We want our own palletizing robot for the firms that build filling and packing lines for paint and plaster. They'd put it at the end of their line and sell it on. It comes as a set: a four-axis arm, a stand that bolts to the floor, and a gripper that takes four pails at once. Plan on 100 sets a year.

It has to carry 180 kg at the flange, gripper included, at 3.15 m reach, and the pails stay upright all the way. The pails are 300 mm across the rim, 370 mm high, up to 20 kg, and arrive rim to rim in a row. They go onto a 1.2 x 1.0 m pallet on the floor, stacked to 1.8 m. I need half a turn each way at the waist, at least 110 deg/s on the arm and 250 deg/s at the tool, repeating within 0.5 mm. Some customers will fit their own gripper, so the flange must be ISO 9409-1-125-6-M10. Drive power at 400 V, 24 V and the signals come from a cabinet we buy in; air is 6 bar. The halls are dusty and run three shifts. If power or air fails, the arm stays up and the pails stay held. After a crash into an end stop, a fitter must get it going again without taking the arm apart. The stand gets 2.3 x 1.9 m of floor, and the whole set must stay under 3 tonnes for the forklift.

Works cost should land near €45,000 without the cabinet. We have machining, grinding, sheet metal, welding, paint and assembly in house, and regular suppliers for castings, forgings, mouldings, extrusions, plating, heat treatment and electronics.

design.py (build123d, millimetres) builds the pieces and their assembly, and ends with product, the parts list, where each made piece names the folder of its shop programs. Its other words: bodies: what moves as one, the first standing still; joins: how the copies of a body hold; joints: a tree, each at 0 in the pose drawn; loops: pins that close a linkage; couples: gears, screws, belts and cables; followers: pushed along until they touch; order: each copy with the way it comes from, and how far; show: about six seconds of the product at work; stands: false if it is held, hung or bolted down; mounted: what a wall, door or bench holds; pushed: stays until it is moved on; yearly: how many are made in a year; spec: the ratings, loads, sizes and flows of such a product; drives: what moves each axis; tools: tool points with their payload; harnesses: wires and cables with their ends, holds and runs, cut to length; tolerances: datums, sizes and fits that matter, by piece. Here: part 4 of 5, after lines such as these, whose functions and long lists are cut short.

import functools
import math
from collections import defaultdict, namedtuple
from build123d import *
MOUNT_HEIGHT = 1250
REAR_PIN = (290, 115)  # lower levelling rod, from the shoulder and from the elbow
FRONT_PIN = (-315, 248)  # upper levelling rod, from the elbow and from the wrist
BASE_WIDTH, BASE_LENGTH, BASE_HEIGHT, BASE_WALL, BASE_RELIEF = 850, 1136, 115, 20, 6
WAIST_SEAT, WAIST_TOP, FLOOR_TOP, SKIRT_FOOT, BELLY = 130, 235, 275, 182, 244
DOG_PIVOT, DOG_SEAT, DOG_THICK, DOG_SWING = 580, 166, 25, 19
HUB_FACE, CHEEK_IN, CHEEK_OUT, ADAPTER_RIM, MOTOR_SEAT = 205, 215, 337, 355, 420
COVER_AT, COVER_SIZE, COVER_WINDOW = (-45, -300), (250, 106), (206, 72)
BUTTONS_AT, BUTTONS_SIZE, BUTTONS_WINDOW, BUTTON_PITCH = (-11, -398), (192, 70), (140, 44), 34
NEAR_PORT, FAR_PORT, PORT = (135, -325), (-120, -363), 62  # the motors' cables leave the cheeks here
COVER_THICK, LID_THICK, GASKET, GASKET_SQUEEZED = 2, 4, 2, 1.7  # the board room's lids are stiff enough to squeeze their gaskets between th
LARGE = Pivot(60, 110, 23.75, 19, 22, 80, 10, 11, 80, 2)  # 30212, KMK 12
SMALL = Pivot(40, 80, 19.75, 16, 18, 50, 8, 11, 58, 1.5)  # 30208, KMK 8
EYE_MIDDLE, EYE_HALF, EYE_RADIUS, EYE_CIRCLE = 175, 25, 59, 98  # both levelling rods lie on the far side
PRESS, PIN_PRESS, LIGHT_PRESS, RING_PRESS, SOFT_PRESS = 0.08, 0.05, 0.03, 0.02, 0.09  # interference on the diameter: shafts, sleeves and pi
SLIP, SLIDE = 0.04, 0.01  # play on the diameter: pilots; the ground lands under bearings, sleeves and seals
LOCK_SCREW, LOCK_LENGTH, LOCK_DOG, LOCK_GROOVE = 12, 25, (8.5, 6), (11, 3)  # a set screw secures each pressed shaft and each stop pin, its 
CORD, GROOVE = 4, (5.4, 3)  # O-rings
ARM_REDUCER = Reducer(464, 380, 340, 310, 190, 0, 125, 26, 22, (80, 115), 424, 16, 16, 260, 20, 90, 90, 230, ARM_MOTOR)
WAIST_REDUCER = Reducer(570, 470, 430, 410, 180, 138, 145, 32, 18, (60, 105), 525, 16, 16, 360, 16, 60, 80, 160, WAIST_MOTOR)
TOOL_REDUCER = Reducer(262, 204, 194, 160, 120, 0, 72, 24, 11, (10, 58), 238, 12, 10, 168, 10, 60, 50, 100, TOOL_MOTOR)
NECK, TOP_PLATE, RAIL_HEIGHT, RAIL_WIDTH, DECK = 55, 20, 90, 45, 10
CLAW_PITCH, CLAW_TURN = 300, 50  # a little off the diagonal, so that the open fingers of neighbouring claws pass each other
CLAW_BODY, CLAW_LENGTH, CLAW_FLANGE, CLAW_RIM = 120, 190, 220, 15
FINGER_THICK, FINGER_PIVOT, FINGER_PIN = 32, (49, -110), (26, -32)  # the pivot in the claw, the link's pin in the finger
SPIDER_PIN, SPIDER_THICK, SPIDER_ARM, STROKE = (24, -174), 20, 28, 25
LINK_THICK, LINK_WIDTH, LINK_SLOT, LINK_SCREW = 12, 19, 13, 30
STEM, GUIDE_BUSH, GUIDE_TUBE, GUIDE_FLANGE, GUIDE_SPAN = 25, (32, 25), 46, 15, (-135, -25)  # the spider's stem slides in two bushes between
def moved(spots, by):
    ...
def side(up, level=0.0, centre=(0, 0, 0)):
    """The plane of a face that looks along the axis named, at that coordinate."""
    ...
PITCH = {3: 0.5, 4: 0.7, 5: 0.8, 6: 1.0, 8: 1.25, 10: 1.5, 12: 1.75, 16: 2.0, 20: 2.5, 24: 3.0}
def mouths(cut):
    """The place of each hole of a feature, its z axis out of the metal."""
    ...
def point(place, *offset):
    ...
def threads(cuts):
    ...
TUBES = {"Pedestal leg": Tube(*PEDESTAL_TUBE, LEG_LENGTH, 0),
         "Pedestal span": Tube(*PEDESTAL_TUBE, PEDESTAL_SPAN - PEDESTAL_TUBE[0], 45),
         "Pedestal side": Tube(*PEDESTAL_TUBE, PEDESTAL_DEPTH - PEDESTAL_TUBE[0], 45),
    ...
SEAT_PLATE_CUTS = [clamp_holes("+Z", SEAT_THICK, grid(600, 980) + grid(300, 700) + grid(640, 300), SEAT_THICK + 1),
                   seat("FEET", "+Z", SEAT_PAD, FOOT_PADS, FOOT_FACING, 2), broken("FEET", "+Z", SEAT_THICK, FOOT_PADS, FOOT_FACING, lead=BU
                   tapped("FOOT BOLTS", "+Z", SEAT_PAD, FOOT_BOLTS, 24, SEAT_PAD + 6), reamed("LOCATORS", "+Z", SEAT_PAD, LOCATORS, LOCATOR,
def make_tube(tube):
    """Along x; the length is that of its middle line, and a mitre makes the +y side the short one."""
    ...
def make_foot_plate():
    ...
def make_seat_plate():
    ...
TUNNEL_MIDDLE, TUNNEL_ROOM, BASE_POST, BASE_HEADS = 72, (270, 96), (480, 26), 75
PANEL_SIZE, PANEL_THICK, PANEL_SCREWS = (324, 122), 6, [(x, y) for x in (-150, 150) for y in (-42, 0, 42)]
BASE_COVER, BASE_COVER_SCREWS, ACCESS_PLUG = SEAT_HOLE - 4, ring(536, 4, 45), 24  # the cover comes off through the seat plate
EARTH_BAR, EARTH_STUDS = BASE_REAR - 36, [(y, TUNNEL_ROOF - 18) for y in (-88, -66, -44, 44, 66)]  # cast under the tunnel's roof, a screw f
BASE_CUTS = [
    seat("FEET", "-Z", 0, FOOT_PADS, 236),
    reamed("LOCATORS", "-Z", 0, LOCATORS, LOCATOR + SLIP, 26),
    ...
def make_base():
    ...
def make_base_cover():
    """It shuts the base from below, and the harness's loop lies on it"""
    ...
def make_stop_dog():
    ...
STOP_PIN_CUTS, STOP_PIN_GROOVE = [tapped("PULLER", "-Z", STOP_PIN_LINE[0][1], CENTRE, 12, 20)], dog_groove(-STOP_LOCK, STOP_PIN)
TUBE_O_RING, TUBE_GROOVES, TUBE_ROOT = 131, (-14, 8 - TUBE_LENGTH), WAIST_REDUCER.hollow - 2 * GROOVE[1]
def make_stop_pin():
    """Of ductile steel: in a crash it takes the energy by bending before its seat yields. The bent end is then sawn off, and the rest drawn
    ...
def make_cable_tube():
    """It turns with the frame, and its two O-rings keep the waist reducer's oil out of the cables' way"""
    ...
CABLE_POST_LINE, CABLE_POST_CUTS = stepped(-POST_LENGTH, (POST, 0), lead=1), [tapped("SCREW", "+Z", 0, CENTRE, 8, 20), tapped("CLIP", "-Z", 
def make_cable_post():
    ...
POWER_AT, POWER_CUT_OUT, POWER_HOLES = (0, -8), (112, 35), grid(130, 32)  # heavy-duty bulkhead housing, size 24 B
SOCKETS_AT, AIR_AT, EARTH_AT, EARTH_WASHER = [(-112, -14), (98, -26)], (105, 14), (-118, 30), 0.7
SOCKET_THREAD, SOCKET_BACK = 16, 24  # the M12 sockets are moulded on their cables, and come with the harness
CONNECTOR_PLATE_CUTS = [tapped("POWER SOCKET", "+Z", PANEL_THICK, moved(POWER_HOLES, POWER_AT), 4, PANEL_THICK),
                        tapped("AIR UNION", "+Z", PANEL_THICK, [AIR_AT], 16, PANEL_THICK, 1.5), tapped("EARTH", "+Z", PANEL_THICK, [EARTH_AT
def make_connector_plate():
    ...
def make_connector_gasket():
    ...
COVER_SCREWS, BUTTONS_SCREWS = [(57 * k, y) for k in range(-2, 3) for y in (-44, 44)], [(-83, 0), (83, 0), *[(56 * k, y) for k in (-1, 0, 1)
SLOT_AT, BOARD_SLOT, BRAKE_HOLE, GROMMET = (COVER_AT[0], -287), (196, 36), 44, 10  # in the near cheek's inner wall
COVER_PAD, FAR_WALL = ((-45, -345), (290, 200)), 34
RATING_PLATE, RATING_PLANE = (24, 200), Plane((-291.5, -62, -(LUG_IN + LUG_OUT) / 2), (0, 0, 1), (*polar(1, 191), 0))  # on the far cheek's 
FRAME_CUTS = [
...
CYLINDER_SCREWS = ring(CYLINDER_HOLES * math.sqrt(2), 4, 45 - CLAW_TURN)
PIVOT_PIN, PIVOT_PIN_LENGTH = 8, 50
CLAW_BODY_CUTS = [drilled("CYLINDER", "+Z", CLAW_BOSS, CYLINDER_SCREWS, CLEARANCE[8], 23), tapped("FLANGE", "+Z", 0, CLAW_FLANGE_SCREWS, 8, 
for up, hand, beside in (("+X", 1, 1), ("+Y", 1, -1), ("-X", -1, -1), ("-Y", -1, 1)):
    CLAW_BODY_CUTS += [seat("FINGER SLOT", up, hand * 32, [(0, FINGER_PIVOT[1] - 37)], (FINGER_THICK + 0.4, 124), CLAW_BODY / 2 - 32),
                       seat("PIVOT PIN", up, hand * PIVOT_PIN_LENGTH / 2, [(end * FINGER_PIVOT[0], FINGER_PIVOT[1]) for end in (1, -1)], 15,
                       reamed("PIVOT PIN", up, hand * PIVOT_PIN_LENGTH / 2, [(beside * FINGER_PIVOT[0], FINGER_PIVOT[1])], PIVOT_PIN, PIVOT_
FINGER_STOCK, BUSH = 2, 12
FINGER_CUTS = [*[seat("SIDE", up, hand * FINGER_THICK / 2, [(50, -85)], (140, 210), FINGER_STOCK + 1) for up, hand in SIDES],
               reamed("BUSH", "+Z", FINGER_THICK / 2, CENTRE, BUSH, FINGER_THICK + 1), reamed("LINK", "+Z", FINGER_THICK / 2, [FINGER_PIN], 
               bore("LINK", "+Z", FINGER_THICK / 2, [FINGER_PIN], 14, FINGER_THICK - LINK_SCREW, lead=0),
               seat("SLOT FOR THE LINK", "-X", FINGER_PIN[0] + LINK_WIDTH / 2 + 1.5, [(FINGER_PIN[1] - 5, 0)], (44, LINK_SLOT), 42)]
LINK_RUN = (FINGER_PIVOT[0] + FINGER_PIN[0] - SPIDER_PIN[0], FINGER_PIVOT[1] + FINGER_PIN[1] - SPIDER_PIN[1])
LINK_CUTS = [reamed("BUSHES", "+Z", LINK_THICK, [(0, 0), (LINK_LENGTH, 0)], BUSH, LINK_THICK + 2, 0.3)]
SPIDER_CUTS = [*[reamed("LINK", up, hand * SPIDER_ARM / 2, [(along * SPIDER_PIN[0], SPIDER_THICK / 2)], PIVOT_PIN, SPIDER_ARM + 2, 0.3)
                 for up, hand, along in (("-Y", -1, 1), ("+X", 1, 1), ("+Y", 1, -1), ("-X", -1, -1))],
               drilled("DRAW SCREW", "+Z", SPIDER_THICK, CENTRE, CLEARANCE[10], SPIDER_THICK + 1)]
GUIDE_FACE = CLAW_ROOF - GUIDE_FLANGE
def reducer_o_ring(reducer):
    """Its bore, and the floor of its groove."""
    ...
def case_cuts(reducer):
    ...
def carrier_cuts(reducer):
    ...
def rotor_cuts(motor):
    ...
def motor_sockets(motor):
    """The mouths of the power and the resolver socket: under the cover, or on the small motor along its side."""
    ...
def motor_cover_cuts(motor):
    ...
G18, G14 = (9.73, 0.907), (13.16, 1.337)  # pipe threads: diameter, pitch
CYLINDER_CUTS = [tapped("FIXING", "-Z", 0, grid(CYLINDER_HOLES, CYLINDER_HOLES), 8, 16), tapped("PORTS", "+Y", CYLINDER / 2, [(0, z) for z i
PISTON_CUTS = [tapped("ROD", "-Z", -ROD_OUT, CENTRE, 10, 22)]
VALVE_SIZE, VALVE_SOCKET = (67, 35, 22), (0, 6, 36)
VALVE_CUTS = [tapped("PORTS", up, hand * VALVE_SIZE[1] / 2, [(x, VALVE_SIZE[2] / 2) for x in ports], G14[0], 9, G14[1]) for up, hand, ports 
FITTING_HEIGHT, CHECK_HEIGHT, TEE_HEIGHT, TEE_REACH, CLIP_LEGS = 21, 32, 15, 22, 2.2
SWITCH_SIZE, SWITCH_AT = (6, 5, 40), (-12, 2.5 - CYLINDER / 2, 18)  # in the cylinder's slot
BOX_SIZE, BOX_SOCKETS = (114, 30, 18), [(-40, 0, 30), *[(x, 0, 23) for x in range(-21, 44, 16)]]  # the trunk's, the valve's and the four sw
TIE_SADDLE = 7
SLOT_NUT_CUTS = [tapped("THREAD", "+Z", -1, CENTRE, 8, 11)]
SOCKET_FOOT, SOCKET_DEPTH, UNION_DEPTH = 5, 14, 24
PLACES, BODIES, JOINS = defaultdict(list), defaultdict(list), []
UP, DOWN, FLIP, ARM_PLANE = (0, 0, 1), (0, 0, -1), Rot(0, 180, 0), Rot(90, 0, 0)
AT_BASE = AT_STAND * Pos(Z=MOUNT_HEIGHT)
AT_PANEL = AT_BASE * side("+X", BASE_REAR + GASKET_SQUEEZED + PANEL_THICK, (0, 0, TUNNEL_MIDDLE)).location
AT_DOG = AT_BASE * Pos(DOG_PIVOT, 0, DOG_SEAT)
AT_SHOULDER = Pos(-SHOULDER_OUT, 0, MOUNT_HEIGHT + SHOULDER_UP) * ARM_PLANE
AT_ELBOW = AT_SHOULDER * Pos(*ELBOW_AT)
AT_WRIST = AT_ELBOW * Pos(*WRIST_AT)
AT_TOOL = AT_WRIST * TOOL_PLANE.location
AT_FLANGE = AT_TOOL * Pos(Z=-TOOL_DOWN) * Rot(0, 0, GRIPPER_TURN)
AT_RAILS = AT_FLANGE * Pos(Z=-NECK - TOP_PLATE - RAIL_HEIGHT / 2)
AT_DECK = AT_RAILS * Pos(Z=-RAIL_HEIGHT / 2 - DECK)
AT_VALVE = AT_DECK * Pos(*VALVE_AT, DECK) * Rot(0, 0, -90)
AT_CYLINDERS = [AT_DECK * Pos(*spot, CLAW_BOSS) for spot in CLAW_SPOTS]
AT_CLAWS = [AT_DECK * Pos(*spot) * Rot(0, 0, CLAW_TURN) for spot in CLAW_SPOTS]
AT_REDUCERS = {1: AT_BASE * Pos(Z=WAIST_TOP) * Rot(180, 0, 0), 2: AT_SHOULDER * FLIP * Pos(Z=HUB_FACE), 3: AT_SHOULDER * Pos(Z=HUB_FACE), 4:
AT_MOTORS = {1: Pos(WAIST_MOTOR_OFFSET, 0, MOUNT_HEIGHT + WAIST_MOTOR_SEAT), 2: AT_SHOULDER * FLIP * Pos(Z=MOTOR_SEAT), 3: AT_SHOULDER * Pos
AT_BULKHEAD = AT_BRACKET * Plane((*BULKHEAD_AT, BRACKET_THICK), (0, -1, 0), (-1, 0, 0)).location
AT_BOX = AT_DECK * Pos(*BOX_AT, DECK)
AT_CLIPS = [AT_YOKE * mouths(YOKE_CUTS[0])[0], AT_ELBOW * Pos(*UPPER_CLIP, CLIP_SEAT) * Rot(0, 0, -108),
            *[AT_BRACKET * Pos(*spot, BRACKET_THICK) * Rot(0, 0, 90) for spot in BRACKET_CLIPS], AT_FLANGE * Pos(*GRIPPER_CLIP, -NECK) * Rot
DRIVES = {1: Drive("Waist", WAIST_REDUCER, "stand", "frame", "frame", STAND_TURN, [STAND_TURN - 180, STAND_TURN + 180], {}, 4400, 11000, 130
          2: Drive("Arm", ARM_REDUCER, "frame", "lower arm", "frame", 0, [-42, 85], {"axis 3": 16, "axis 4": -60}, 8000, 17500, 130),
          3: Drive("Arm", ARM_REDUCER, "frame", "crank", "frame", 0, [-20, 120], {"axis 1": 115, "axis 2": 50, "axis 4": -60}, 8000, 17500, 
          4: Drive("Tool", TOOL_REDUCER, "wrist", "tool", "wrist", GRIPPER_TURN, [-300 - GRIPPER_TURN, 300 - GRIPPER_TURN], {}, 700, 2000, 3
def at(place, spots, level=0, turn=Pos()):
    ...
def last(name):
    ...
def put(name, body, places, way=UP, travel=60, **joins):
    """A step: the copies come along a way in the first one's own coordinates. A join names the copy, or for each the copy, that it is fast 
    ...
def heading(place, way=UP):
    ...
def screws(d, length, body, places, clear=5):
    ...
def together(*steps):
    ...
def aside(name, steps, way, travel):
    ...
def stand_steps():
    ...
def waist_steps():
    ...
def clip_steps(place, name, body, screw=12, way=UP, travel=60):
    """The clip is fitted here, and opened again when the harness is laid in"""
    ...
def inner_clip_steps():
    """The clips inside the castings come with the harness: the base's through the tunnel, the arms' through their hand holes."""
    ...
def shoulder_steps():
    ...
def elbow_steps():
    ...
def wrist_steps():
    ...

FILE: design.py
def cover_steps(name, gasket, body, face, thickness, spots, fittings, screw="Cover screw"):
    """A plate is fitted out aside, and screwed down on its gasket."""
    plate = put(name, body, face * Pos(Z=-thickness))
    return [put(gasket, body, face * Pos(Z=-thickness - GASKET_SQUEEZED)), *aside(name.lower(), [plate, *fittings], heading(face), 60), put(screw, body, at(face, spots), travel=20)]


def earth_studs():
    return [AT_BASE * side("+X", EARTH_BAR, (0, *spot)).location for spot in EARTH_STUDS]


def electrics_steps():
    cover, buttons = (AT_SHOULDER * Pos(*spot, CHEEK_OUT + GASKET_SQUEEZED + LID_THICK) for spot in (COVER_AT, BUTTONS_AT))
    board = cover * FLIP * Pos(Z=STANDOFF)
    JOINS.extend(["Brake board-1", f"Brake button-{k}", "solder"] for k in DRIVES)
    ports = [AT_SHOULDER * Pos(*NEAR_PORT, CHEEK_OUT), AT_SHOULDER * Pos(*FAR_PORT, -CHEEK_IN), AT_SHOULDER * Pos(*FAR_PORT, -CHEEK_IN - FAR_WALL) * FLIP]
    return [*[put("Port grommet", "frame", port, travel=20, press="Turning frame-1") for port in ports], *inner_clip_steps(),
            put("Tool socket", "wrist", at(AT_BULKHEAD, BULKHEAD_PORTS[:1]), DOWN, 28), put("Socket nut", "wrist", at(AT_BULKHEAD, BULKHEAD_PORTS[:1]), travel=20),
            put("Rating plate", "frame", AT_SHOULDER * RATING_PLANE.location, glue="Turning frame-1"),
            put("Earth lock washer", "stand", earth_studs()), put("Earth screw", "stand", [stud * Pos(Z=EARTH_WASHER) for stud in earth_studs()]),
            *cover_steps("Connector plate", "Connector gasket", "stand", AT_PANEL, PANEL_THICK, PANEL_SCREWS, [
                put("Power socket", "stand", at(AT_PANEL, [POWER_AT])), screws(4, 10, "stand", at(AT_PANEL, moved(POWER_HOLES, POWER_AT), SOCKET_FOOT)),
                put("Serial socket", "stand", at(AT_PANEL, SOCKETS_AT[:1]), DOWN), put("Signal socket", "stand", at(AT_PANEL, SOCKETS_AT[1:]), DOWN),
                put("Socket nut", "stand", at(AT_PANEL, SOCKETS_AT)), put("Air union", "stand", at(AT_PANEL, [AIR_AT])),
                put("Earth lock washer", "stand", at(AT_PANEL, [EARTH_AT], -PANEL_THICK, FLIP)), put("Earth screw", "stand", at(AT_PANEL, [EARTH_AT], -PANEL_THICK - EARTH_WASHER, FLIP))]),
            put("Access plug", "stand", at(AT_BASE, [BASE_POST], BASE_RELIEF, FLIP), travel=20),
            put("Base cover", "stand", AT_BASE * Pos(Z=BASE_RELIEF - COVER_THICK), DOWN, 120), put("Cover screw", "stand", at(AT_BASE, BASE_COVER_SCREWS, BASE_RELIEF - COVER_THICK, FLIP), travel=20),
            *[put(name, "frame", at(AT_SHOULDER, [spot], CHEEK_IN), DOWN, 15, press="Turning frame-1") for name, spot in (("Board grommet", SLOT_AT), ("Brake grommet", BUTTONS_AT), ("Motor grommet", NEAR_PORT))],
            *cover_steps("Board cover", "Cover gasket", "frame", cover, LID_THICK, COVER_SCREWS, [
                put("Standoff", "frame", at(cover * FLIP, BOARD_SCREWS), DOWN, press="Board cover-1"),  # they clinch themselves into the sheet
                put("Breather", "frame", at(cover, [BREATHER_AT])), put("Test plug", "frame", at(cover, [TEST_PLUG_AT])),
                put("Breather nut", "frame", at(cover, [BREATHER_AT, TEST_PLUG_AT], -LID_THICK, FLIP)),
                put("Measurement board", "frame", board), put("Board screw", "frame", at(board, BOARD_SCREWS, BOARD_THICK))]),
            *cover_steps("Button plate", "Button gasket", "frame", buttons, LID_THICK, BUTTONS_SCREWS, [
                put("Brake button", "frame", at(buttons, BUTTON_SPOTS)), put("Button nut", "frame", at(buttons, BUTTON_SPOTS, -LID_THICK, FLIP)),
                put("Brake board", "frame", buttons * FLIP * Pos(Z=BUTTON_DEPTH))], "Button plate screw")]


def finger_planes(claw):
    return {f"{claw}{letter}": AT_CLAWS[claw - 1] * Rot(0, 0, 90 * k) * ARM_PLANE for k, letter in enumerate("abcd")}


def claw_steps(claw):
    place, cylinder, slide = AT_CLAWS[claw - 1], AT_CYLINDERS[claw - 1], f"piston {claw}"
    foot = place * Pos(Z=SPIDER_PIN[1] - SPIDER_THICK / 2)
    guide = [put("Claw guide", "tool", place), put("Guide bush", "tool", place * Pos(Z=GUIDE_SPAN[0]), DOWN, press=last("Claw guide")),
             put("Guide bush", "tool", place * Pos(Z=GUIDE_SPAN[1] - GUIDE_BUSH[1]), press=last("Claw guide"))]
    steps = [put("Claw body", "tool", place), together(put("Cylinder", "tool", cylinder), put("Piston", slide, cylinder)), *aside(f"guide {claw}", guide, DOWN, CLAW_LENGTH),
             screws(8, 45, "tool", at(place, CYLINDER_SCREWS, GUIDE_FACE, FLIP)), put("Cylinder switch", "tool", cylinder * Pos(*SWITCH_AT), clamp=f"Cylinder-{claw}")]
    spider, fingers = [put("Spider", slide, foot)], []
    for name, plane in finger_planes(claw).items():
        pivot, bar = plane * Pos(*FINGER_PIVOT), plane * Pos(*SPIDER_PIN, -LINK_THICK / 2) * Rot(0, 0, math.degrees(math.atan2(*LINK_RUN[::-1])))
        link = [put("Claw link", "link " + name, bar), put("Finger bush", "link " + name, at(bar, LINK_CUTS[0].spots), press=last("Claw link"))]
        spider += [*aside("link " + name, link, heading(plane, (1, 0, 0)), 30), put("Link pin", slide, plane * Pos(*SPIDER_PIN, -SPIDER_ARM / 2), travel=SPIDER_ARM + 5, press=last("Spider"))]
        finger = [put("Finger", "finger " + name, pivot), *[put("Finger bush", "finger " + name, face * Pos(Z=FINGER_THICK / 2 - BUSH), press=last("Finger")) for face in (pivot, pivot * FLIP)]]
        pin = pivot * Pos(*FINGER_PIN, -FINGER_THICK / 2)
        fingers += [*aside("finger " + name, finger, heading(plane, (1, 0, 0)), 80), put("Finger pin", "tool", pivot * Pos(Z=-PIVOT_PIN_LENGTH / 2), travel=70),
                    put("Finger nut", "tool", pivot * Pos(Z=-PIVOT_PIN_LENGTH / 2) * FLIP, travel=15),
                    put("Link screw", "finger " + name, pin, travel=LINK_SCREW + 15), put("Finger nut", "finger " + name, pin * FLIP, travel=15)]
    steps += [put("Draw sleeve", slide, foot * Pos(Z=SPIDER_THICK), DOWN, 210), *aside(f"spider {claw}", spider, DOWN, 80), screws(10, 180, slide, foot * FLIP), *fingers]
    return [*aside(f"claw {claw}", steps, DOWN, 110), screws(8, 20, "tool", at(AT_DECK, moved(CLAW_SCREWS, CLAW_SPOTS[claw - 1]), DECK))]


def cylinder_ports(cylinder):
    return [cylinder * port for port in mouths(CYLINDER_CUTS[1])]


def gripper_steps():
    valve_ports = [[AT_VALVE * port for port in mouths(cut)] for cut in VALVE_CUTS]
    nuts = [face * Pos(*spot, RAIL_HEIGHT / 2) * Rot(0, 0, turn + 180 * (spot[turn // 90] < 0)) for face, spots in ((AT_RAILS, TOP_NUTS), (AT_RAILS * FLIP, DECK_NUTS)) for spot, turn in spots]
    steps = [put("Deck", "tool", AT_DECK), *[step for claw in (1, 2, 3, 4) for step in claw_steps(claw)],
             put("Air elbow", "tool", cylinder_ports(AT_CYLINDERS[0]), travel=12), put("Air tee", "tool", [port for cylinder in AT_CYLINDERS[1:] for port in cylinder_ports(cylinder)], travel=12),
             put("Valve", "tool", AT_VALVE), screws(4, 30, "tool", at(AT_VALVE, VALVE_SCREWS, VALVE_SIZE[2])),
             put("Air fitting", "tool", valve_ports[0], travel=12), put("Non-return valve", "tool", valve_ports[1], travel=12),
             put("Junction box", "tool", AT_BOX), screws(4, 30, "tool", at(AT_BOX, BOX_SCREWS, BOX_SIZE[2])),
             put("Tie mount", "tool", at(AT_DECK, TIE_MOUNTS, DECK)), screws(4, 10, "tool", at(AT_DECK, moved(TIE_MOUNTS, TIE_SCREW), DECK + 2))]
    for name, line, turn in (("Inner rail", INNER_LINE, 90), ("End rail", END_LINE, 90), ("Long rail", RAIL_LINE, 0)):
        for hand in (1, -1):
            rail = AT_RAILS * Rot(0, 0, turn) * Pos(0, hand * line)
            slid_in = [put(name, "tool", rail), *[put("Slot nut", "tool", nut, (1, 0, 0), 500) for nut in nuts if abs((rail.inverse() * nut).position.Y) < 1]]
            steps += aside(last(name).lower(), slid_in, UP, 110)
    steps.append(screws(8, 20, "tool", at(AT_DECK, [spot for spot, _ in DECK_NUTS], 0, FLIP)))
    neck = [put("Top plate", "tool", AT_FLANGE * Pos(Z=-NECK - TOP_PLATE)), *clip_steps(AT_CLIPS[4], "Hose clip", "tool"),
            put("Gripper neck", "tool", AT_FLANGE), put("Tool pin", "tool", at(AT_FLANGE, FLANGE_DOWEL, -12), press="Gripper neck-1")]
    return [*aside("neck", neck, DOWN, 60), screws(10, 90, "tool", at(AT_FLANGE, FLANGE_SCREWS, -NECK - TOP_PLATE, FLIP)),
            *aside("gripper", steps, DOWN, 60), screws(8, 30, "tool", at(AT_FLANGE, [spot for spot, _ in TOP_NUTS], -NECK))]


ORDER = [*stand_steps(), *waist_steps(), *shoulder_steps(), *elbow_steps(), *wrist_steps(), *gripper_steps(), *electrics_steps()]


# ---------------------------------------------------------------- joints
def pin_at(place, *offset):
    return {"at": point(place, *offset), "axis": heading(place)}


def hinge(name, on, moves, place, **words):
    return {"name": name, "type": "hinge", "on": on, "moves": moves, **pin_at(place), **words}


AXES = {1: Pos(Z=MOUNT_HEIGHT + WAIST_TOP), 2: AT_SHOULDER, 3: AT_SHOULDER, 4: AT_REDUCERS[4]}
JOINTS = [*[hinge(f"axis {k}", drive.on, drive.moves, AXES[k], range=drive.range, after=drive.after) for k, drive in DRIVES.items() if k < 4],
          hinge("elbow", "lower arm", "upper arm", AT_ELBOW),
          hinge("push rod", "crank", "push rod", AT_SHOULDER * Pos(*CRANK_END)),
          hinge("rocker", "lower arm", "rocker", AT_ELBOW * Pos(Z=ROCKER_MIDDLE)),
          hinge("lower rod", "frame", "lower rod", AT_SHOULDER * Pos(*REAR_PIN, -EYE_MIDDLE)),
          hinge("upper rod", "rocker", "upper rod", AT_ELBOW * Pos(*FRONT_PIN, -EYE_MIDDLE)),
          hinge("wrist", "upper arm", "wrist", AT_WRIST),
          hinge("axis 4", "wrist", "tool", AXES[4], range=DRIVES[4].range),
          hinge("stop dog", "stand", "stop dog", AT_DOG, range=[-DOG_SWING, DOG_SWING]),
          *[hinge(f"rotor {k}", drive.motor_on, f"rotor {k}", AT_MOTORS[k]) for k, drive in DRIVES.items()]]
LOOPS = [{"between": ["push rod", "upper arm"], **pin_at(AT_ELBOW, *CRANK_END)},
         {"between": ["lower rod", "rocker"], **pin_at(AT_ELBOW, *REAR_PIN, -EYE_MIDDLE)},
         {"between": ["upper rod", "wrist"], **pin_at(AT_WRIST, *FRONT_PIN, -EYE_MIDDLE)}]
for claw, place in enumerate(AT_CYLINDERS, 1):
    JOINTS.append({"name": f"claw {claw}", "type": "slide", "on": "tool", "moves": f"piston {claw}", **pin_at(place), "range": [0, STROKE]})
    for name, plane in finger_planes(claw).items():
        JOINTS += [hinge("finger " + name, "tool", "finger " + name, plane * Pos(*FINGER_PIVOT)), hinge("link " + name, f"piston {claw}", "link " + name, plane * Pos(*SPIDER_PIN))]
        LOOPS.append({"between": ["link " + name, "finger " + name], **pin_at(plane * Pos(*FINGER_PIVOT), *FINGER_PIN)})
COUPLES = [{"follows": f"rotor {k}", "drive": f"axis {k}", "ratio": hand * DRIVES[k].reducer.ratio, "between": [f"{DRIVES[k].size} reducer {part}" for part in parts], "unit": True}
           for k, hand, *parts in ((1, 1, "pinion-1", "centre gear-1"), (2, -1, "pinion-1", "crankshaft-1"), (3, 1, "pinion-2", "crankshaft-4"), (4, 1, "pinion-1", "crankshaft-1"))]


# ---------------------------------------------------------------- wiring
# The controller stands in its own cabinet; its two-channel stop circuit cuts the drives and the brakes' release there.
#   Drive outputs, 400 V three-phase, power socket: axis 1 18 A (46 A peak), axes 2 and 3 33 A (70 A), axis 4 7 A (20 A); peaks last under a second.
#   The windings give 1.78, 1.27 and 1.21 N m/A, and 365 to 385 V at top speed. Single flexible cores in a sleeve take the waist's twist; axis 4 has a screened cable.
#   Outside the frame they run in a conduit, which the plug's gland grips and seals. Every other cable beside them is screened; the brakes' and the tool's are rated 600 V, and their screens are clamped in the shells.
#   Protective earth: from the socket's leading contacts to the earth bar in the base, and from there to the connector plate and, by their motors, to the links.
#   Brakes, 24 V 3.2 A, power socket: to the brake board, whose diodes and buttons feed each brake by a two-core cable.
#   Measurement, 24 V 0.2 A and RS-485, serial socket: to the measurement board, with four screened pairs to each resolver and thermistor; each screen ends on the last pin.
#   Tool, 24 V 0.2 A, signal socket: by the socket on the wrist and the gripper's junction box to the valve's two coils and the four cylinder switches.
#   Air, 6 bar: from the base's union by that on the wrist to the valve, and on to the four cylinders.
#   The claws stay shut if power or air fails: the valve keeps its last position, and a non-return valve in its inlet traps the air.
SERIAL_NETS = ["+24V", "GND", "BUS_A", "BUS_B", "GND"]
TOOL_NETS = ["+24V_TOOL", "GND", "SHUT", "OPEN", *[f"CLAW{claw}_{state}" for claw in (1, 2, 3, 4) for state in ("SHUT", "OPEN")]]
BRAKE_NETS = ["+24V_BRAKE", "RELEASE", *[f"BRAKE{axis}" for axis in DRIVES], *["GND"] * 6]
BRAKE_OHMS = {1: 32, 2: 24, 3: 24, 4: 55}
MOTOR_CORES = {1: (6, 18), 2: (16, 33), 3: (16, 33)}  # mm2, A
PHASES = [("U", 1, "brown"), ("V", 2, "black"), ("W", 6, "grey")]
POWER_PINS = {"PE": (50, 0), **{f"{phase}{axis}": (x, 11 * k - 11) for axis, x in ((2, -34), (3, -14), (1, 6), (4, 24)) for k, phase in enumerate("UVW")},
              **{f"B{k + 1}": (36, 8 * k - 8) for k in range(3)}}
GROMMET_SIDES = CHEEK_IN + GROMMET + 12, CHEEK_IN - 12
LABEL = "a label with the axis's number"
AIR_HOSE = {"kind": "black PU hose 8x5.5", "d": 8}


def resolver_nets(axis):
    return ["EXC_P", "EXC_N", f"SIN{axis}_P", f"SIN{axis}_N", f"COS{axis}_P", f"COS{axis}_N", f"PTC{axis}", "GND", "GND"]


def end(copy, by, place, **words):
    return {"on": copy, "by": by, "at": point(place), "out": heading(place), "row": heading(place, (1, 0, 0)), **words}


def motor_end(axis, socket):
    plug = "M17 9" if socket else "M17 6" if axis == 4 else "M40 6"
    return end(f"{DRIVES[axis].size} motor cover-{1 + (axis == 3)}", plug, AT_MOTORS[axis] * motor_sockets(DRIVES[axis].reducer.motor)[socket], keyed=LABEL)


def behind_panel(spot, depth):
    return AT_PANEL * Pos(*spot, -depth) * FLIP


def bar_end(stud):
    return end(f"Earth screw-{stud}", "ring M6", earth_studs()[stud - 1] * Pos(Z=EARTH_WASHER) * Rot(90, 0, 90))


def hold(place, offset, way, **words):
    return {**words, "at": point(place, *offset), "along": heading(place, way)}


def clip_hold(name, number):
    reach, height = clip_reach({"Trunk clip": TRUNK, "Branch clip": BRANCH, "Hose clip": HOSE}[name])
    return hold(PLACES[name][number - 1], (-reach, 0, height), (0, 1, 0), by=f"{name}-{number}")


def led(place, *offsets):
    return [point(place, *offset) for offset in offsets]


def through_grommet(socket):
    return [(SLOT_AT[0] + BOARD_CABLES[socket][0], SLOT_AT[1], z) for z in GROMMET_SIDES]


def through_port(way, level):
    return NEAR_PORT[0] + MOTOR_CABLES[way][0], NEAR_PORT[1], level


def cable(kind, start, finish, nets, first_pins, second_pins, colours, amps):
    return {"kind": kind, "from": start, "to": finish,
            "cores": [[net, str(a), str(b), colour, 0 if net == "PE" else amps] for net, a, b, colour in zip(nets, first_pins, second_pins, colours.split())]}


def resolver_cable(axis):
    return cable("4x2x0.14 screened robot cable", f"J{axis}", f"resolver {axis}", resolver_nets(axis), range(1, 10), range(1, 10), "white brown green yellow grey pink blue red screen", 0.01)


def tool_cable(start, finish):
    return cable("12x0.14 screened robot cable 600 V", start, finish, TOOL_NETS, range(1, 13), range(1, 13), "brown blue white green pink yellow black grey red violet grey-pink red-blue", 0.2)


def resolver_harness(axis, length, *way):
    return {"name": f"Resolver {axis}", "after": "Connector gasket-1", "ends": {f"J{axis}": {"board": "Measurement board-1", "ref": f"J{axis}", "keyed": LABEL}, f"resolver {axis}": motor_end(axis, 1)},
            "runs": [{"via": [f"J{axis}", length, *led(AT_SHOULDER, *through_grommet(axis), *way), f"resolver {axis}"], "cover": "white sleeve"}], "cables": [resolver_cable(axis)]}


def air_harnesses():
    """Each of the valve's outlets feeds one port of all four cylinders in a row."""
    hoses = []
    for port, action in enumerate(("Open", "Shut")):
        banjos = [(f"Air tee-{2 * k + port - 1}" if k else f"Air elbow-{port + 1}", cylinder_ports(cylinder)[port]) for k, cylinder in enumerate(AT_CYLINDERS)]
        inlets, outlets = ([end(copy, "fitting", place * Pos(hand * TEE_REACH, 0, TEE_HEIGHT) * Rot(0, 90 * hand, 0)) for copy, place in banjos] for hand in (1, -1))
        outlets.append(end(f"Air fitting-{port + 1}", "fitting", AT_VALVE * mouths(VALVE_CUTS[0])[port] * Pos(Z=FITTING_HEIGHT)))
        ways = [[CLAW_PITCH - 2 * TEE_REACH + 1]] * 3 + [[(325, 340)[port], point(AT_DECK, 550, -45, 30 + 25 * port)]]
        hoses += [{"name": f"{action} {k + 1}", "after": "@long rail-2", "ends": {"from": outlets[k + 1], "to": inlets[k]}, "runs": [["from", *way, "to"]], "cables": [{**AIR_HOSE, "from": "from", "to": "to"}]}
                  for k, way in enumerate(ways)]
    return hoses


MAIN_HARNESS = {
    "name": "Main", "after": "Connector gasket-1",
    "ends": {"power": end("Power socket-1", "ferrule", behind_panel(POWER_AT, SOCKET_DEPTH), pins={pin: point(AT_PANEL * Pos(*POWER_AT), *spot, -SOCKET_DEPTH) for pin, spot in POWER_PINS.items()}),
             "serial": end("Connector plate-1", "M12 5", behind_panel(SOCKETS_AT[0], PANEL_THICK + SOCKET_BACK), drawn="Serial socket-1"),
             "tool": end("Connector plate-1", "M12 12", behind_panel(SOCKETS_AT[1], PANEL_THICK + SOCKET_BACK), drawn="Signal socket-1"),
             "air": end("Air union-2", "fitting", behind_panel(AIR_AT, UNION_DEPTH)),
             "earth": end(last("Earth screw"), "ring M6", behind_panel(EARTH_AT, PANEL_THICK + EARTH_WASHER) * Rot(0, -90, 0)),
             **{f"bar {stud}": bar_end(stud) for stud in (2, 3, 4, 5)},
             "brakes": {"board": "Brake board-1", "ref": "J1"}, "J4": {"board": "Measurement board-1", "ref": "J4", "keyed": LABEL}, "J5": {"board": "Measurement board-1", "ref": "J5"},
             **{f"motor {axis}": motor_end(axis, 0) for axis in DRIVES}, "resolver 4": motor_end(4, 1),
             "tool socket": end("Tool bulkhead-1", "M12 12", AT_BULKHEAD * Pos(*BULKHEAD_PORTS[0], -BULKHEAD_THICK - SOCKET_BACK) * FLIP, drawn="Tool socket-1"),
             "tool air": end("Air union-1", "fitting", AT_BULKHEAD * Pos(*BULKHEAD_PORTS[1], -UNION_DEPTH) * FLIP)},
    "holds": {"base": clip_hold("Trunk clip", 2), "waist": clip_hold("Trunk clip", 1), "boards": hold(AT_SHOULDER, (110, -345, 90), (-1, 0, 0.3)),
              "lower": clip_hold("Branch clip", 2), "window": clip_hold("Branch clip", 1), "upper": clip_hold("Hose clip", 5),
              "slot": clip_hold("Hose clip", 1), "wrist": clip_hold("Hose clip", 2), "far cheek": clip_hold("Hose clip", 6),
              "near cheek": hold(AT_SHOULDER, through_port(0, CHEEK_IN + GROMMET / 2), UP, by="Motor grommet-1", after="Motor grommet-1")},
    "runs": [{"via": ["power", 265, "base"], "cover": "braid"}, ["serial", 280, "base"], ["tool", 272, "base"], ["air", 285, "base"], ["earth", 315, "base"],
             *[[f"bar {stud}", length, "base"] for stud, length in enumerate((244, 235, 235, 232), 2)],
             # half a turn round the waist's axis on the base's cover, which winds and unwinds, and then up the tube
             {"via": ["base", 1350, *led(AT_BASE, (400, 0, 48), (260, 25, 26), (140, 150, 24), (-20, 195, 24), (-165, 110, 24), (-180, -25, 24), (-85, -50, 30), (-12, -8, 105), (0, 0, 220)), "waist"], "cover": "sleeve"},
             {"via": ["waist", 560, *led(AT_SHOULDER, (305, -360, 40), (335, -342, 215), (420, -342, 305)), "motor 1"], "cover": "white sleeve"},
             {"via": ["waist", 390, *led(AT_SHOULDER, (255, -375, -35), (140, -375, -125)), "far cheek"], "cover": "white sleeve"},
             {"via": ["far cheek", 810, *led(AT_SHOULDER, (-85, FAR_PORT[1], -165), (*FAR_PORT, -235), (*FAR_PORT, -300), (-90, -395, -520), (-30, -345, -690)), "motor 2"], "cover": "white conduit 22"},
             {"via": ["waist", 380, *led(AT_SHOULDER, (260, -350, 30), (165, -325, 110)), "near cheek"], "cover": "white sleeve"},
             {"via": ["near cheek", 625, *led(AT_SHOULDER, through_port(0, 345), (100, -370, 530), (35, -340, 685)), "motor 3"], "cover": "white conduit 22"},
             {"via": ["waist", 280, *led(AT_SHOULDER, (250, -365, 25)), "boards", 280, *led(AT_SHOULDER, *[(BUTTONS_AT[0], BUTTONS_AT[1] + BRAKE_CABLE[1], z) for z in GROMMET_SIDES[::-1]]), "brakes"], "cover": "tape"},
             ["boards", 280, *led(AT_SHOULDER, *through_grommet(5)[::-1]), "J5"], ["boards", 305, *led(AT_SHOULDER, *through_grommet(4)[::-1]), "J4"],
             {"via": ["waist", 1020, *led(AT_SHOULDER, (240, -330, 0), (70, -220, 0), (-30, 0, 10), (-80, 250, 50)), "lower", 143, "window",
                      1225, *led(AT_ELBOW, (-45, -330, 30), (-60, -160, 0), (-120, -20, 0), (-210, 105, 5)), "upper"], "cover": "braid"},
             {"via": ["upper", 675, *led(AT_ELBOW, (-700, 95, 25), (-840, 72, 76), (-950, 35, 112)), "slot", 660, *led(AT_WRIST, (110, 90, 205), (-60, 125, 205)), "wrist"], "cover": "conduit 22"},
             {"via": ["wrist", 435, *led(AT_TOOL, (-10, -125, 50), (-95, -118, -60), (-70, -95, -135)), "motor 4"], "cover": "white sleeve"},
             {"via": ["wrist", 420, *led(AT_TOOL, (0, -138, 50), (-55, -138, -70), (-20, -115, -135)), "resolver 4"], "cover": "white sleeve"},
             ["wrist", 52, "tool socket"], ["wrist", 67, "tool air"]],
    "wires": [["PE", "bar 3.1", "earth.1", "4 mm2 flex green-yellow"],
              *[["PE", f"bar {stud}.1", f"motor {axis}.3", f"{size} mm2 flex green-yellow"] for stud, (axis, (size, _)) in zip((2, 4, 5), MOTOR_CORES.items())],
              *[[f"{phase}{axis}", f"power.{phase}{axis}", f"motor {axis}.{pin}", f"{size} mm2 flex 600 V {colour}", amps] for axis, (size, amps) in MOTOR_CORES.items() for phase, pin, colour in PHASES]],
    "cables": [cable("4x1.5 screened robot cable 600 V", "power", "motor 4", ["U4", "V4", "W4", "PE"], ("U4", "V4", "W4", "PE"), (1, 2, 6, 3), "brown black grey green-yellow", 7),  # its screen is clamped in both shells
               cable("3x0.75 screened robot cable 600 V", "power", "brakes", ["+24V_BRAKE", "RELEASE", "GND"], ("B1", "B2", "B3"), (1, 2, 7), "brown black blue", 3.2),
               *[cable("2x0.5 screened robot cable 600 V", "brakes", f"motor {axis}", [f"BRAKE{axis}", "GND"], (axis + 2, axis + 8), (4, 5), "brown blue", round(24 / ohms, 2)) for axis, ohms in BRAKE_OHMS.items()],
               cable("2x2x0.25 screened robot cable", "serial", "J5", SERIAL_NETS, range(1, 6), range(1, 6), "brown white green yellow screen", 0.2),
               resolver_cable(4),
               tool_cable("tool", "tool socket"),
               {**AIR_HOSE, "from": "air", "to": "tool air"}]}


EARTH_HARNESS = {
    "name": "Earth", "after": "Connector gasket-1",
    "ends": {"socket": end("Power socket-1", "ferrule", behind_panel((POWER_AT[0] - POWER_PINS["PE"][0], POWER_AT[1]), SOCKET_DEPTH)), "bar": bar_end(1)},
    "runs": [["socket", 200, *led(AT_BASE, (635, -62, 52), (645, -84, 34)), "bar"]],
    "wires": [["PE", "socket.1", "bar.1", "16 mm2 flex green-yellow"]]}


def box_end(socket):
    return end("Junction box-1", "M8 4" if socket else "M12 12", AT_BOX * Pos(*BOX_SOCKETS[socket]), keyed="a label with the socket's number")


TOOL_HARNESS = {
    "name": "Tool", "after": "Connector gasket-1",
    "ends": {"socket": end("Tool socket-1", "M12 12", AT_BULKHEAD * Pos(*BULKHEAD_PORTS[0], 14)), "air": end("Air union-1", "fitting", AT_BULKHEAD * Pos(*BULKHEAD_PORTS[1], FITTING_HEIGHT)),
             "box": box_end(0), "valve": end("Non-return valve-1", "fitting", AT_VALVE * mouths(VALVE_CUTS[1])[0] * Pos(Z=CHECK_HEIGHT))},
    "holds": {"wrist": clip_hold("Hose clip", 3), "gripper": clip_hold("Hose clip", 4)},
    "runs": [["socket", 46, "wrist"], ["air", 82, "wrist"],
             # the loop before the wrist is as wide as the whole range of axis 4 needs
             {"via": ["wrist", 1400, *led(AT_TOOL, (-300, -85, 45), (-450, 0, -120), (-430, 110, -300), (-280, 75, -365)), "gripper"], "cover": "conduit 22"},
             ["gripper", 550, *led(AT_DECK, (120, -120, 150), (225, -135, 135), (275, -145, 60)), "valve"], ["gripper", 650, *led(AT_DECK, (160, -130, 140), (400, -190, 135)), "box"]],
    "cables": [tool_cable("socket", "box"), {**AIR_HOSE, "from": "air", "to": "valve"}]}
VALVE_HARNESS = {
    "name": "Valve", "after": "@long rail-2", "ends": {"box": box_end(1), "coils": end("Valve-1", "M12 4", AT_VALVE * Pos(*VALVE_SOCKET))},
    "runs": [["box", 165, point(AT_DECK, 440, -160, 125), "coils"]],
    "cables": [cable("3x0.34 robot cable", "box", "coils", ["SHUT", "OPEN", "GND"], (4, 2, 3), (4, 2, 3), "black white blue", 0.13)]}
SWITCH_HARNESS = {
    "name": "Switches", "after": "@long rail-2",
    "ends": {**{f"switch {k}": end(f"Cylinder switch-{k}", "lead", cylinder * Pos(*SWITCH_AT) * Pos(0, -SWITCH_SIZE[1] / 2, 5) * ARM_PLANE, pitch=1.1) for k, cylinder in enumerate(AT_CYLINDERS, 1)},
             **{f"box {k}": box_end(k + 1) for k in (1, 2, 3, 4)}},
    "holds": {**{f"tie {k}": hold(AT_DECK, (*spot, DECK + TIE_SADDLE + radius), (1, 0, 0), tie=f"Tie mount-{k}") for k, (spot, radius) in enumerate(zip(TIE_MOUNTS, (2, 4.1)), 1)},
              "middle": hold(AT_DECK, (-50, LEAD_LINE, DECK + RAIL_WIDTH / 2), (1, 0, 0)), "fan": hold(AT_DECK, (505, -120, 105), (0, -1, 0))},
    "runs": [["switch 1", 260, "tie 1", 188, "middle", 292, "tie 2", 325, *led(AT_DECK, (380, LEAD_LINE, 62), (470, -70, 95)), "fan"], ["switch 2", 135, "middle"], ["switch 3", 120, "tie 2"], ["switch 4", 145, "fan"],
             *[["fan", length, f"box {k}"] for k, length in enumerate((110, 105, 110, 115), 1)]],
    "cables": [cable("4x0.14 robot cable", f"switch {k}", f"box {k}", ["+24V_TOOL", f"CLAW{k}_OPEN", "GND", f"CLAW{k}_SHUT"], range(1, 5), range(1, 5), "brown white blue black", 0.02) for k in (1, 2, 3, 4)]}
HARNESSES = [MAIN_HARNESS, EARTH_HARNESS, TOOL_HARNESS, VALVE_HARNESS, SWITCH_HARNESS,
             resolver_harness(1, 705, (40, -300, 150), (250, -335, 165), (400, -342, 235)),
             resolver_harness(2, 1210, (-125, -370, 0), (FAR_PORT[0] - 16, FAR_PORT[1], -200), (FAR_PORT[0] - 16, FAR_PORT[1], -300), (-60, -370, -520), (10, -300, -690)),
             resolver_harness(3, 1055, (30, -305, 125), *[through_port(1, level) for level in (*GROMMET_SIDES[::-1], 345)], (80, -350, 530), (-10, -300, 685)),
             *air_harnesses()]


# ---------------------------------------------------------------- materials and finishes
IRON, CAST_ALUMINIUM, ALUMINIUM = "ductile iron", "aluminium A356", "aluminium 6061-T6"  # the foundry heat-treats A356 to T6
STEEL, CARBON_STEEL, ALLOY_STEEL, BEARING_STEEL = "mild steel S235", "steel C45", "alloy steel 42CrMo4", "bearing steel 100Cr6"  # 42CrMo4 is bought quenched and tempered
CREAM, GREY, ZINC, BLACKENED, BRIGHT, RUBBER = "#ecebdc paint", "#c9cacd paint", "zinc steel", "blackened steel", "aluminium", "black rubber"


def thread(d, pitch, start, end, male=True):
    return [{"male": male, "d": d, "pitch": pitch, "from": [0, 0, start], "to": [0, 0, end]}]


def nut_thread(line, pivot):
    foot, top = (pick(z for r, z in line if r == pivot.bore / 2) for pick in (min, max))
    return thread(pivot.bore, pivot.pitch, top + 1, foot - 1)


def made(material, finish, cuts=(), male=()):
    return {"material": material, "finish": finish, "threads": [*threads(cuts), *male]}


def bought(name, grams, material="steel", finish="steel", **words):
    return {"bought": name, "grams": grams, "material": material, "finish": finish, **words}

def drive_pieces(size, reducer, rating, brake, reducer_kg, motor_kg):
    """A reducer and its motor, which their suppliers build to the robot maker's sizes; the estimated mass of each is shared among its parts"""
    motor = reducer.motor
    gear, servo = f"two-stage cycloidal reducer {reducer.case} x {reducer.length}, ratio {reducer.ratio}", f"AC servo motor 400 V {rating}, resolver, 24 V spring brake {brake} N m"
    gear_parts = {"case": (295, "steel", CREAM, case_cuts(reducer)), "bearing": (25, BEARING_STEEL, "steel", ()), "seal": (3, "rubber FKM", RUBBER, ()),
                  "carrier": (475, "steel", BLACKENED, carrier_cuts(reducer)), "disc": (60, BEARING_STEEL, "steel", ()), "crankshaft": (7, "steel", "steel", ()),
                  "pinion": (2.5, "steel", "steel", ()), **({"centre gear": (30, "steel", "steel", ())} if reducer.hollow else {})}
    servo_parts = {"housing": (280, "aluminium", CREAM, ()), "stator": (320, "steel", "copper", ()), "rotor": (230, "steel", "steel", rotor_cuts(motor)), "bearing": (16, BEARING_STEEL, "steel", ()),
                   "brake": (80, "steel", ZINC, ()), "resolver": (8, "steel", BLACKENED, ()), "cover": (50, "aluminium", CREAM, motor_cover_cuts(motor))}
    pieces = {f"{size} {unit} {part}": bought(name, share * kg, material, finish, threads=threads(cuts))
              for unit, name, kg, parts in (("reducer", gear, reducer_kg, gear_parts), ("motor", servo, motor_kg, servo_parts)) for part, (share, material, finish, cuts) in parts.items()}
    return {**pieces, **{f"{size} {unit} O-ring": {"bought": f"ORING {bore}x{CORD}"} for unit, bore in (("reducer", reducer_o_ring(reducer)[0]), ("motor", motor.spigot + 6))}}


PIECES = {
    **{name: made(STEEL, GREY) for name in TUBES},
    "Foot plate": made(STEEL, GREY),
    "Seat plate": made(STEEL, GREY, SEAT_PLATE_CUTS),
    "Base": made("cast iron", GREY, BASE_CUTS),
    "Stop dog": made("wear steel 450 HB", GREY),
    "Stop pin": made("structural steel S355", BLACKENED, STOP_PIN_CUTS),
    "Crush cup": made(STEEL, ZINC),
    "Base cover": made("steel DC01", GREY),
    "Cable tube": made("acetal (POM)", "black plastic"),
    "Cable post": made(ALUMINIUM, BRIGHT, CABLE_POST_CUTS),
    "Connector plate": made(STEEL, ZINC, CONNECTOR_PLATE_CUTS),
    "Connector gasket": made("rubber NBR", RUBBER),
    "Turning frame": made(IRON, CREAM, FRAME_CUTS),
    "Motor adapter": made(IRON, CREAM, ADAPTER_CUTS),
    "Board cover": made(STEEL, CREAM),
    "Cover gasket": made("rubber NBR", RUBBER),
    "Button plate": made(STEEL, "black paint"),
    "Button gasket": made("rubber NBR", RUBBER),
    "Board grommet": made("rubber NBR", RUBBER),
    "Brake grommet": made("rubber NBR", RUBBER),
    "Motor grommet": made("rubber NBR", RUBBER),
    "Measurement board": made("FR4", "green plastic"),
    "Brake board": made("FR4", "green plastic"),
    "Cable yoke": made(STEEL, ZINC, YOKE_CUTS),
    "Lower arm": made(IRON, CREAM, LOWER_ARM_CUTS),
    "Crank": made(IRON, CREAM, CRANK_CUTS),
    "Crank journal": made(ALLOY_STEEL, BLACKENED),
    "Push rod": made(IRON, CREAM),
    "Upper arm": made(IRON, CREAM, UPPER_ARM_CUTS),
    "Sync plate": made("aluminium 5052-H32", "black anodised aluminium"),
    "Rating plate": made("aluminium 5052-H32", "black anodised aluminium"),
    "Lower levelling rod": made(IRON, CREAM, LOWER_ROD_CUTS),
    "Upper levelling rod": made(CAST_ALUMINIUM, CREAM, UPPER_ROD_CUTS),
    "Rocker": made(IRON, CREAM),
    "Elbow shaft": made(ALLOY_STEEL, CREAM, male=nut_thread(ELBOW_SHAFT_LINE, LARGE)),
    "Wrist shaft": made(ALLOY_STEEL, CREAM, WRIST_SHAFT_CUTS, nut_thread(WRIST_SHAFT_LINE, SMALL)),
    "Rod shaft": made(ALLOY_STEEL, CREAM, ROD_SHAFT_CUTS, nut_thread(ROD_SHAFT_LINE, SMALL)),
    "Rod pin": made(ALLOY_STEEL, CREAM, ROD_PIN_CUTS, nut_thread(ROD_PIN_LINE, SMALL)),
    "Elbow sleeve": made(CARBON_STEEL, BLACKENED),
    "Wrist sleeve": made(CARBON_STEEL, BLACKENED),
    "Rod sleeve": made(CARBON_STEEL, BLACKENED),
    **{name: made(CARBON_STEEL, "steel") for name in SPACER_LINES},
    "Eye guide": made("acetal (POM)", "black plastic"),
    "Pivot cap": made(ALUMINIUM, CREAM),
    "Rocker cap": made(ALUMINIUM, CREAM),
    "Eye cap": made(ALUMINIUM, CREAM),
    "Pin plate": made("steel DC01", CREAM),
    "Wrist housing": made(IRON, CREAM, WRIST_CUTS),
    "Tool flange": made(ALLOY_STEEL, BLACKENED, TOOL_FLANGE_CUTS),
    "Hose bracket": made(STEEL, CREAM, HOSE_BRACKET_CUTS),
    "Tool bulkhead": made(ALUMINIUM, "black anodised aluminium", BULKHEAD_CUTS),
    "Gripper neck": made(ALUMINIUM, "black anodised aluminium"),
    "Top plate": made(ALUMINIUM, BRIGHT, TOP_PLATE_CUTS),
    "Long rail": made("aluminium 6063-T6", BRIGHT),
    "End rail": made("aluminium 6063-T6", BRIGHT),
    "Inner rail": made("aluminium 6063-T6", BRIGHT),
    "Deck": made(ALUMINIUM, BRIGHT, DECK_CUTS),
    "Claw body": made(CAST_ALUMINIUM, BRIGHT, CLAW_BODY_CUTS),
    "Finger": made(CAST_ALUMINIUM, BRIGHT, FINGER_CUTS),
    "Claw link": made(STEEL, ZINC),
    "Spider": made(STEEL, ZINC, SPIDER_CUTS),
    "Draw sleeve": made(ALLOY_STEEL, BLACKENED),
    "Claw guide": made(ALUMINIUM, BRIGHT),
    "Support inner ring": bought("ball bearing 6216-2RS, 80 x 140 x 26", 850, BEARING_STEEL),
    "Support outer ring": bought("ball bearing 6216-2RS, 80 x 140 x 26", 600, BEARING_STEEL),
    "Large bearing cup": bought("tapered roller bearing 30212 J2, ISO 355 3EB", 290, BEARING_STEEL),
    "Large bearing cone": bought("tapered roller bearing 30212 J2, ISO 355 3EB", 590, BEARING_STEEL),
    "Small bearing cup": bought("tapered roller bearing 30208 J2, ISO 355 3DB", 139, BEARING_STEEL),
    "Small bearing cone": bought("tapered roller bearing 30208 J2, ISO 355 3DB", 281, BEARING_STEEL),
    "Eye inner ring": bought("sealed spherical roller bearing BS2-2208, 40 x 80 x 28", 320, BEARING_STEEL),
    "Eye outer ring": bought("sealed spherical roller bearing BS2-2208, 40 x 80 x 28", 250, BEARING_STEEL),
    "Large seal": bought("rotary shaft seal 80 x 110 x 10, NBR", 55, "rubber NBR", RUBBER),
    "Small seal": bought("rotary shaft seal 50 x 80 x 8, NBR", 30, "rubber NBR", RUBBER),
    "Large lock nut": bought("self-locking slotted nut KMK 12, M60x2", 160, threads=thread(LARGE.bore, LARGE.pitch, LARGE.nut, 0, False)),
    "Small lock nut": bought("self-locking slotted nut KMK 8, M40x1.5", 90, threads=thread(SMALL.bore, SMALL.pitch, SMALL.nut, 0, False)),
    "Stop buffer": bought("polyurethane buffer sleeve 49 x 72 x 88, 90 Shore A", 230, "TPU", "#e6e2cf plastic"),
    "Cup pad": bought("polyurethane push-in buffer 50 x 5 for a bore of 42, 90 Shore A", 21, "TPU", "#e6e2cf plastic"),
    "Arm buffer": bought("rubber buffer 50 x 20, stud M10 x 28", 90, "rubber", RUBBER, threads=thread(10, 1.5, 0, -28)),
    "Tail buffer": bought("polyurethane buffer rail 44 x 26 on a steel back, 200 long, 90 Shore A", 480, "TPU", "#e6e2cf plastic"),
    "Lock screw": bought("set screw with dog point M12x25, ISO 4028, 45H, thread lock", 15, finish=BLACKENED, threads=thread(LOCK_SCREW, PITCH[LOCK_SCREW], LOCK_LENGTH, LOCK_DOG[1])),
    "Access plug": bought("screw plug DIN908 M24x1.5", 60, finish=ZINC, threads=thread(ACCESS_PLUG, 1.5, 0, -14)),
    "Drain plug": bought("magnetic screw plug DIN908 M36x1.5 with seal", 150, finish=BLACKENED, threads=thread(36, 1.5, 0, -16)),
    "Oil plug": bought("screw plug DIN908 M16x1.5, thread coated with sealant", 24, finish=CREAM, threads=thread(16, 1.5, 0, -12)),
    "Dog screw": bought("shoulder screw 20 x 40, M16, ISO 7379, 12.9, thread lock", 199, finish=BLACKENED, threads=thread(16, 2, 0, -22)),
    "Link screw": bought("shoulder screw 8 f9 x 30, M6, ISO 7379, 12.9", 19, finish=ZINC, threads=thread(6, 1, 0, -11)),
    "Link pin": {"bought": f"ISO2338 {PIVOT_PIN}x{SPIDER_ARM}"},
    "Slot nut": bought("sliding T-slot nut for profile, slot 10, M8", 20, finish=ZINC, threads=threads(SLOT_NUT_CUTS)),
    "Finger bush": bought("sintered bronze bush 8 x 12 x 12", 5, "sintered bronze", "bronze"),
    "Guide bush": bought("sintered bronze bush 25 x 32 x 25", 52, "sintered bronze", "bronze"),
    "Cylinder": bought("double-acting air cylinder ISO 21287, bore 50, stroke 25, magnetic piston, 10 bar", 593, "aluminium", BRIGHT, threads=threads(CYLINDER_CUTS)),
    "Piston": bought("double-acting air cylinder ISO 21287, bore 50, stroke 25, magnetic piston, 10 bar", 94, "stainless steel", threads=threads(PISTON_CUTS)),
    "Valve": bought("bistable pneumatic solenoid valve 5/2, G1/4, 24 V DC, two coils of 3 W with diodes, M12 socket, silencers", 300, "aluminium", BRIGHT, threads=threads(VALVE_CUTS)),
    "Cylinder switch": bought("magnetic cylinder sensor for a T-slot, two switching points, PNP, 24 V, clamp screw, lead with M8 plug", 8, "PA6", "black plastic"),
    "Junction box": bought("passive sensor junction box, five M8 sockets of two signals, M12 trunk of 12 pins, IP67", 85, "PA6", "black plastic"),
    "Tie mount": bought("screw-on cable tie mount, M4", 1, "PA6", "black plastic"),
    "Air fitting": bought("push-in fitting G1/4, 8 mm tube, 10 bar", 22, "brass", "nickel", threads=thread(*G14, 0, -7)),
    "Non-return valve": bought("push-in non-return valve G1/4, 8 mm tube, flow from tube to thread, 10 bar", 26, "brass", "nickel", threads=thread(*G14, 0, -7)),
    "Air elbow": bought("push-in banjo G1/8, one outlet for 8 mm tube, 10 bar", 14, "brass", "nickel", threads=thread(*G18, 0, -6)),
    "Air tee": bought("push-in banjo G1/8, two outlets for 8 mm tube, 10 bar", 19, "brass", "nickel", threads=thread(*G18, 0, -6)),
    "Air union": bought("push-in bulkhead union M16x1.5, 8 mm tube, 10 bar", 35, "brass", "nickel", threads=thread(16, 1.5, 0, -UNION_DEPTH)),
    "Power socket": bought("heavy-duty modular bulkhead socket 24 B, 500 V, crimp contacts: 6 of 70 A, 4 of 40 A, 8 of 16 A, two leading earth contacts", 420, "aluminium", "grey paint"),
    **{name: bought(f"M12 socket for rear mounting, {contacts}, screened, moulded on its cable, IP67, thread M16x1.5", 28, "brass", "nickel", threads=thread(SOCKET_THREAD, 1.5, -wall, 6))
       for name, contacts, wall in (("Serial socket", "5 male contacts, 60 V 4 A", PANEL_THICK), ("Signal socket", "12 male contacts, 30 V 1.5 A", PANEL_THICK), ("Tool socket", "12 female contacts, 30 V 1.5 A", BULKHEAD_THICK))},
    "Socket nut": bought("hex lock nut M16x1.5, 19 across flats, 3 high", 3, "brass", "nickel", threads=thread(SOCKET_THREAD, 1.5, 3, 0, False)),
    "Brake button": bought("panel push button 16 mm, momentary, 3 A, board pins", 12, "stainless steel", threads=thread(16, 1, 0, -20)),
    "Button nut": bought("hex lock nut M16x1, 19 across flats, 2.5 high", 2, "brass", "nickel", threads=thread(16, 1, 2.5, 0, False)),
    "Port grommet": bought("open rubber grommet for a hole of 62", 20, "rubber", "#dcdcd2 plastic"),
    "Tube O-ring": {"bought": f"ORING {TUBE_O_RING}x{CORD}"},
    "Breather": bought("screw-in breather vent M12x1.5 with seal, IP67", 3, "PA6", "black plastic", threads=thread(12, 1.5, 0, -VENT_THREAD)),
    "Test plug": bought("blanking plug M12x1.5 with seal, IP67", 1.5, "PA6", "black plastic", threads=thread(12, 1.5, 0, -VENT_THREAD)),
    "Breather nut": bought("hex lock nut M12x1.5, 15 across flats, 2.8 high", 2, "brass", "nickel", threads=thread(12, 1.5, 2.8, 0, False)),
    "Trunk clip": bought(f"cushioned cable clip DIN 3016, {TRUNK} x 15", 21, finish=ZINC),
    "Branch clip": bought(f"cushioned cable clip DIN 3016, {BRANCH} x 15", 14, finish=ZINC),
    "Hose clip": bought(f"cushioned cable clip DIN 3016, {HOSE} x 15", 20, finish=BLACKENED),
    "Locator": {"bought": "ISO2338 20x40"},
    "Diamond locator": bought("diamond locating pin 20 x 40, press-in, hardened", 82),
    "Tool pin": bought("diamond locating pin 10 x 22, press-in, hardened", 12),
    "Earth screw": {"bought": "ISO4762 M6x8", "finish": ZINC},
    "Earth lock washer": bought("serrated lock washer for M6, 6.4 x 11 x 0.7", 0.35, finish=ZINC),
    "Finger pin": bought("shoulder screw 8 f9 x 50, M6, ISO 7379, 12.9", 27, finish=ZINC, threads=thread(6, 1, 0, -11)),
    "Finger nut": {"bought": "ISO7040 M6", "finish": ZINC},
    "Foot bolt": {"bought": "ISO4017 M24x100", "finish": ZINC},
    "Foot washer": {"bought": "ISO7089 M24"},
    "Standoff": {"bought": f"STANDOFF M3x{STANDOFF}"},
    "Button plate screw": {"bought": "ISO7380 M4x16 with thread lock", "finish": ZINC},
    "Board screw": {"bought": "ISO7380 M3x6 with thread lock"},
    "Cover screw": {"bought": "ISO7380 M6x16 with thread lock", "finish": ZINC},
    "Eye cap screw": {"bought": "ISO10642 M5x16 with thread lock", "finish": CREAM},
    "Pivot cap screw": {"bought": "ISO10642 M8x20 with thread lock", "finish": CREAM},
    **{name: {"bought": f"ISO4762 {name.split()[-1]} 12.9 with thread lock", "finish": CREAM if name.split()[-1] in ("M16x50", "M16x90", "M10x30") else ZINC} for name in PLACES if name.startswith("Cap screw")},
    **drive_pieces("Waist", WAIST_REDUCER, "32 N m at standstill and 18 A, peak 82 N m, wound for 3500 rpm", 40, 150, 22),
    **drive_pieces("Arm", ARM_REDUCER, "42 N m at standstill and 33 A, peak 92 N m, wound for 5000 rpm", 80, 100, 50),
    **drive_pieces("Tool", TOOL_REDUCER, "8.5 N m at standstill and 7 A, peak 24 N m, wound for 5000 rpm", 12, 22, 11),
}


def fitted(name, piece):
    return [place * piece for place in PLACES[name]]


def close_bores(cuts):
    """Bearing seats are held to JS7 on their drawn size, which is about N7 (G7 for the floating ring); those of pilots and pins to H7.
    The datums are the first bore and its face. The two seats of a shaft share one axis within a zone of 0.05, the small forks' within 0.025,
    and the shoulder's two reducer pilots within 0.12, which the support bearing's play and give take up.
    A link's far seats lie within 0.1 of their place from the datum bore; they are in line with each other as they are ground in one holding."""
    zones = {SMALL.journal: 0.025, ARM_REDUCER.pilot: 0.12}
    bores = [cut for cut in cuts if cut.kind == "bore" and cut.lead]
    paired = [cut for cut in bores if any(other.spots == cut.spots and other.up != cut.up and (other.d == cut.d or cut.spots == bores[0].spots) for other in bores)]
    seats = [{"at": point(place, 0, 0, -cut.depth / 2), "d": cut.d, "size": "JS7" if "BEARING" in cut.name else "H7", "ra": 1.6,
              **({"position": zones.get(cut.d, 0.05) if spot == bores[0].spots[0] else 0.1} if cut in paired else {})}
             for cut in bores for spot, place in zip(cut.spots, mouths(cut))]
    return {"general": "ISO 2768-mK", "datums": [point(mouths(bores[0])[0], 0, bores[0].d / 2 + 6, 0), seats[0]["at"]], "features": seats}


def lands(line):
    """The radius, foot and top of each plain round of a turned line."""
    return [(r, foot, top) for (r, foot), (following, top) in zip(line, line[1:]) if r == following]


# By what a land is drawn over its nominal size: its class on the drawn size, and Ra. The sliding ones come to h5, and also carry the seals' lips.
LAND_FITS = {PRESS: ("h6", 1.6), PIN_PRESS: ("h6", 1.6), RING_PRESS: ("h6", 0.8), -SLIDE: ("js5", 0.4), -SLIP: ("js7", 1.6)}


def close_lands(outside, inside=(), bores="H7"):
    """The fitted lands of a turned piece, and its bores."""
    fits = [(r, top - min(2, (top - foot) / 2), LAND_FITS.get(round(2 * r - round(2 * r), 2))) for r, foot, top in lands(outside)]
    return {"general": "ISO 2768-mK", "features": [*[{"at": [r, 0, z], "size": fit[0], "ra": fit[1]} for r, z, fit in fits if fit],
                                                   *[{"at": [0, 0, (foot + top) / 2], "d": 2 * r, "size": bores, "ra": 1.6} for r, foot, top in lands(inside)]]}


def claws(opening):
    return {f"claw {k + 1}": opening for k in range(len(CLAW_SPOTS))}


if __name__ == "__main__":
    assembly = Compound(children=[
        *fitted("Foot plate", make_foot_plate()),  # Foot plate
        *fitted("Pedestal leg", make_tube(TUBES["Pedestal leg"])),  # Pedestal leg
        *fitted("Pedestal span", make_tube(TUBES["Pedestal span"])),  # Pedestal span
        *fitted("Pedestal side", make_tube(TUBES["Pedestal side"])),  # Pedestal side
        *fitted("Pedestal bearer", make_tube(TUBES["Pedestal bearer"])),  # Pedestal bearer
        *fitted("Riser sill", make_tube(TUBES["Riser sill"])),  # Riser sill
        *fitted("Riser side", make_tube(TUBES["Riser side"])),  # Riser side
        *fitted("Riser post", make_tube(TUBES["Riser post"])),  # Riser post
        *fitted("Riser head", make_tube(TUBES["Riser head"])),  # Riser head
        *fitted("Riser bearer", make_tube(TUBES["Riser bearer"])),  # Riser bearer
        *fitted("Seat plate", make_seat_plate()),  # Seat plate
        *fitted("Base", make_base()),  # Base
        *fitted("Base cover", make_base_cover()),  # Base cover
        *fitted("Stop dog", make_stop_dog()),  # Stop dog
        *fitted("Stop pin", make_stop_pin()),  # Stop pin
        *fitted("Crush cup", make_crush_cup()),  # Crush cup
        *fitted("Cable tube", make_cable_tube()),  # Cable tube
        *fitted("Cable post", make_cable_post()),  # Cable post
        *fitted("Connector plate", make_connector_plate()),  # Connector plate
        *fitted("Connector gasket", make_connector_gasket()),  # Connector gasket
        *fitted("Turning frame", make_frame()),  # Turning frame
        *fitted("Motor adapter", make_motor_adapter()),  # Motor adapter
        *fitted("Board cover", make_board_cover()),  # Board cover
        *fitted("Cover gasket", make_cover_gasket()),  # Cover gasket
        *fitted("Button plate", make_button_plate()),  # Button plate
        *fitted("Button gasket", make_button_gasket()),  # Button gasket
        *fitted("Board grommet", make_board_grommet()),  # Board grommet
        *fitted("Brake grommet", make_brake_grommet()),  # Brake grommet
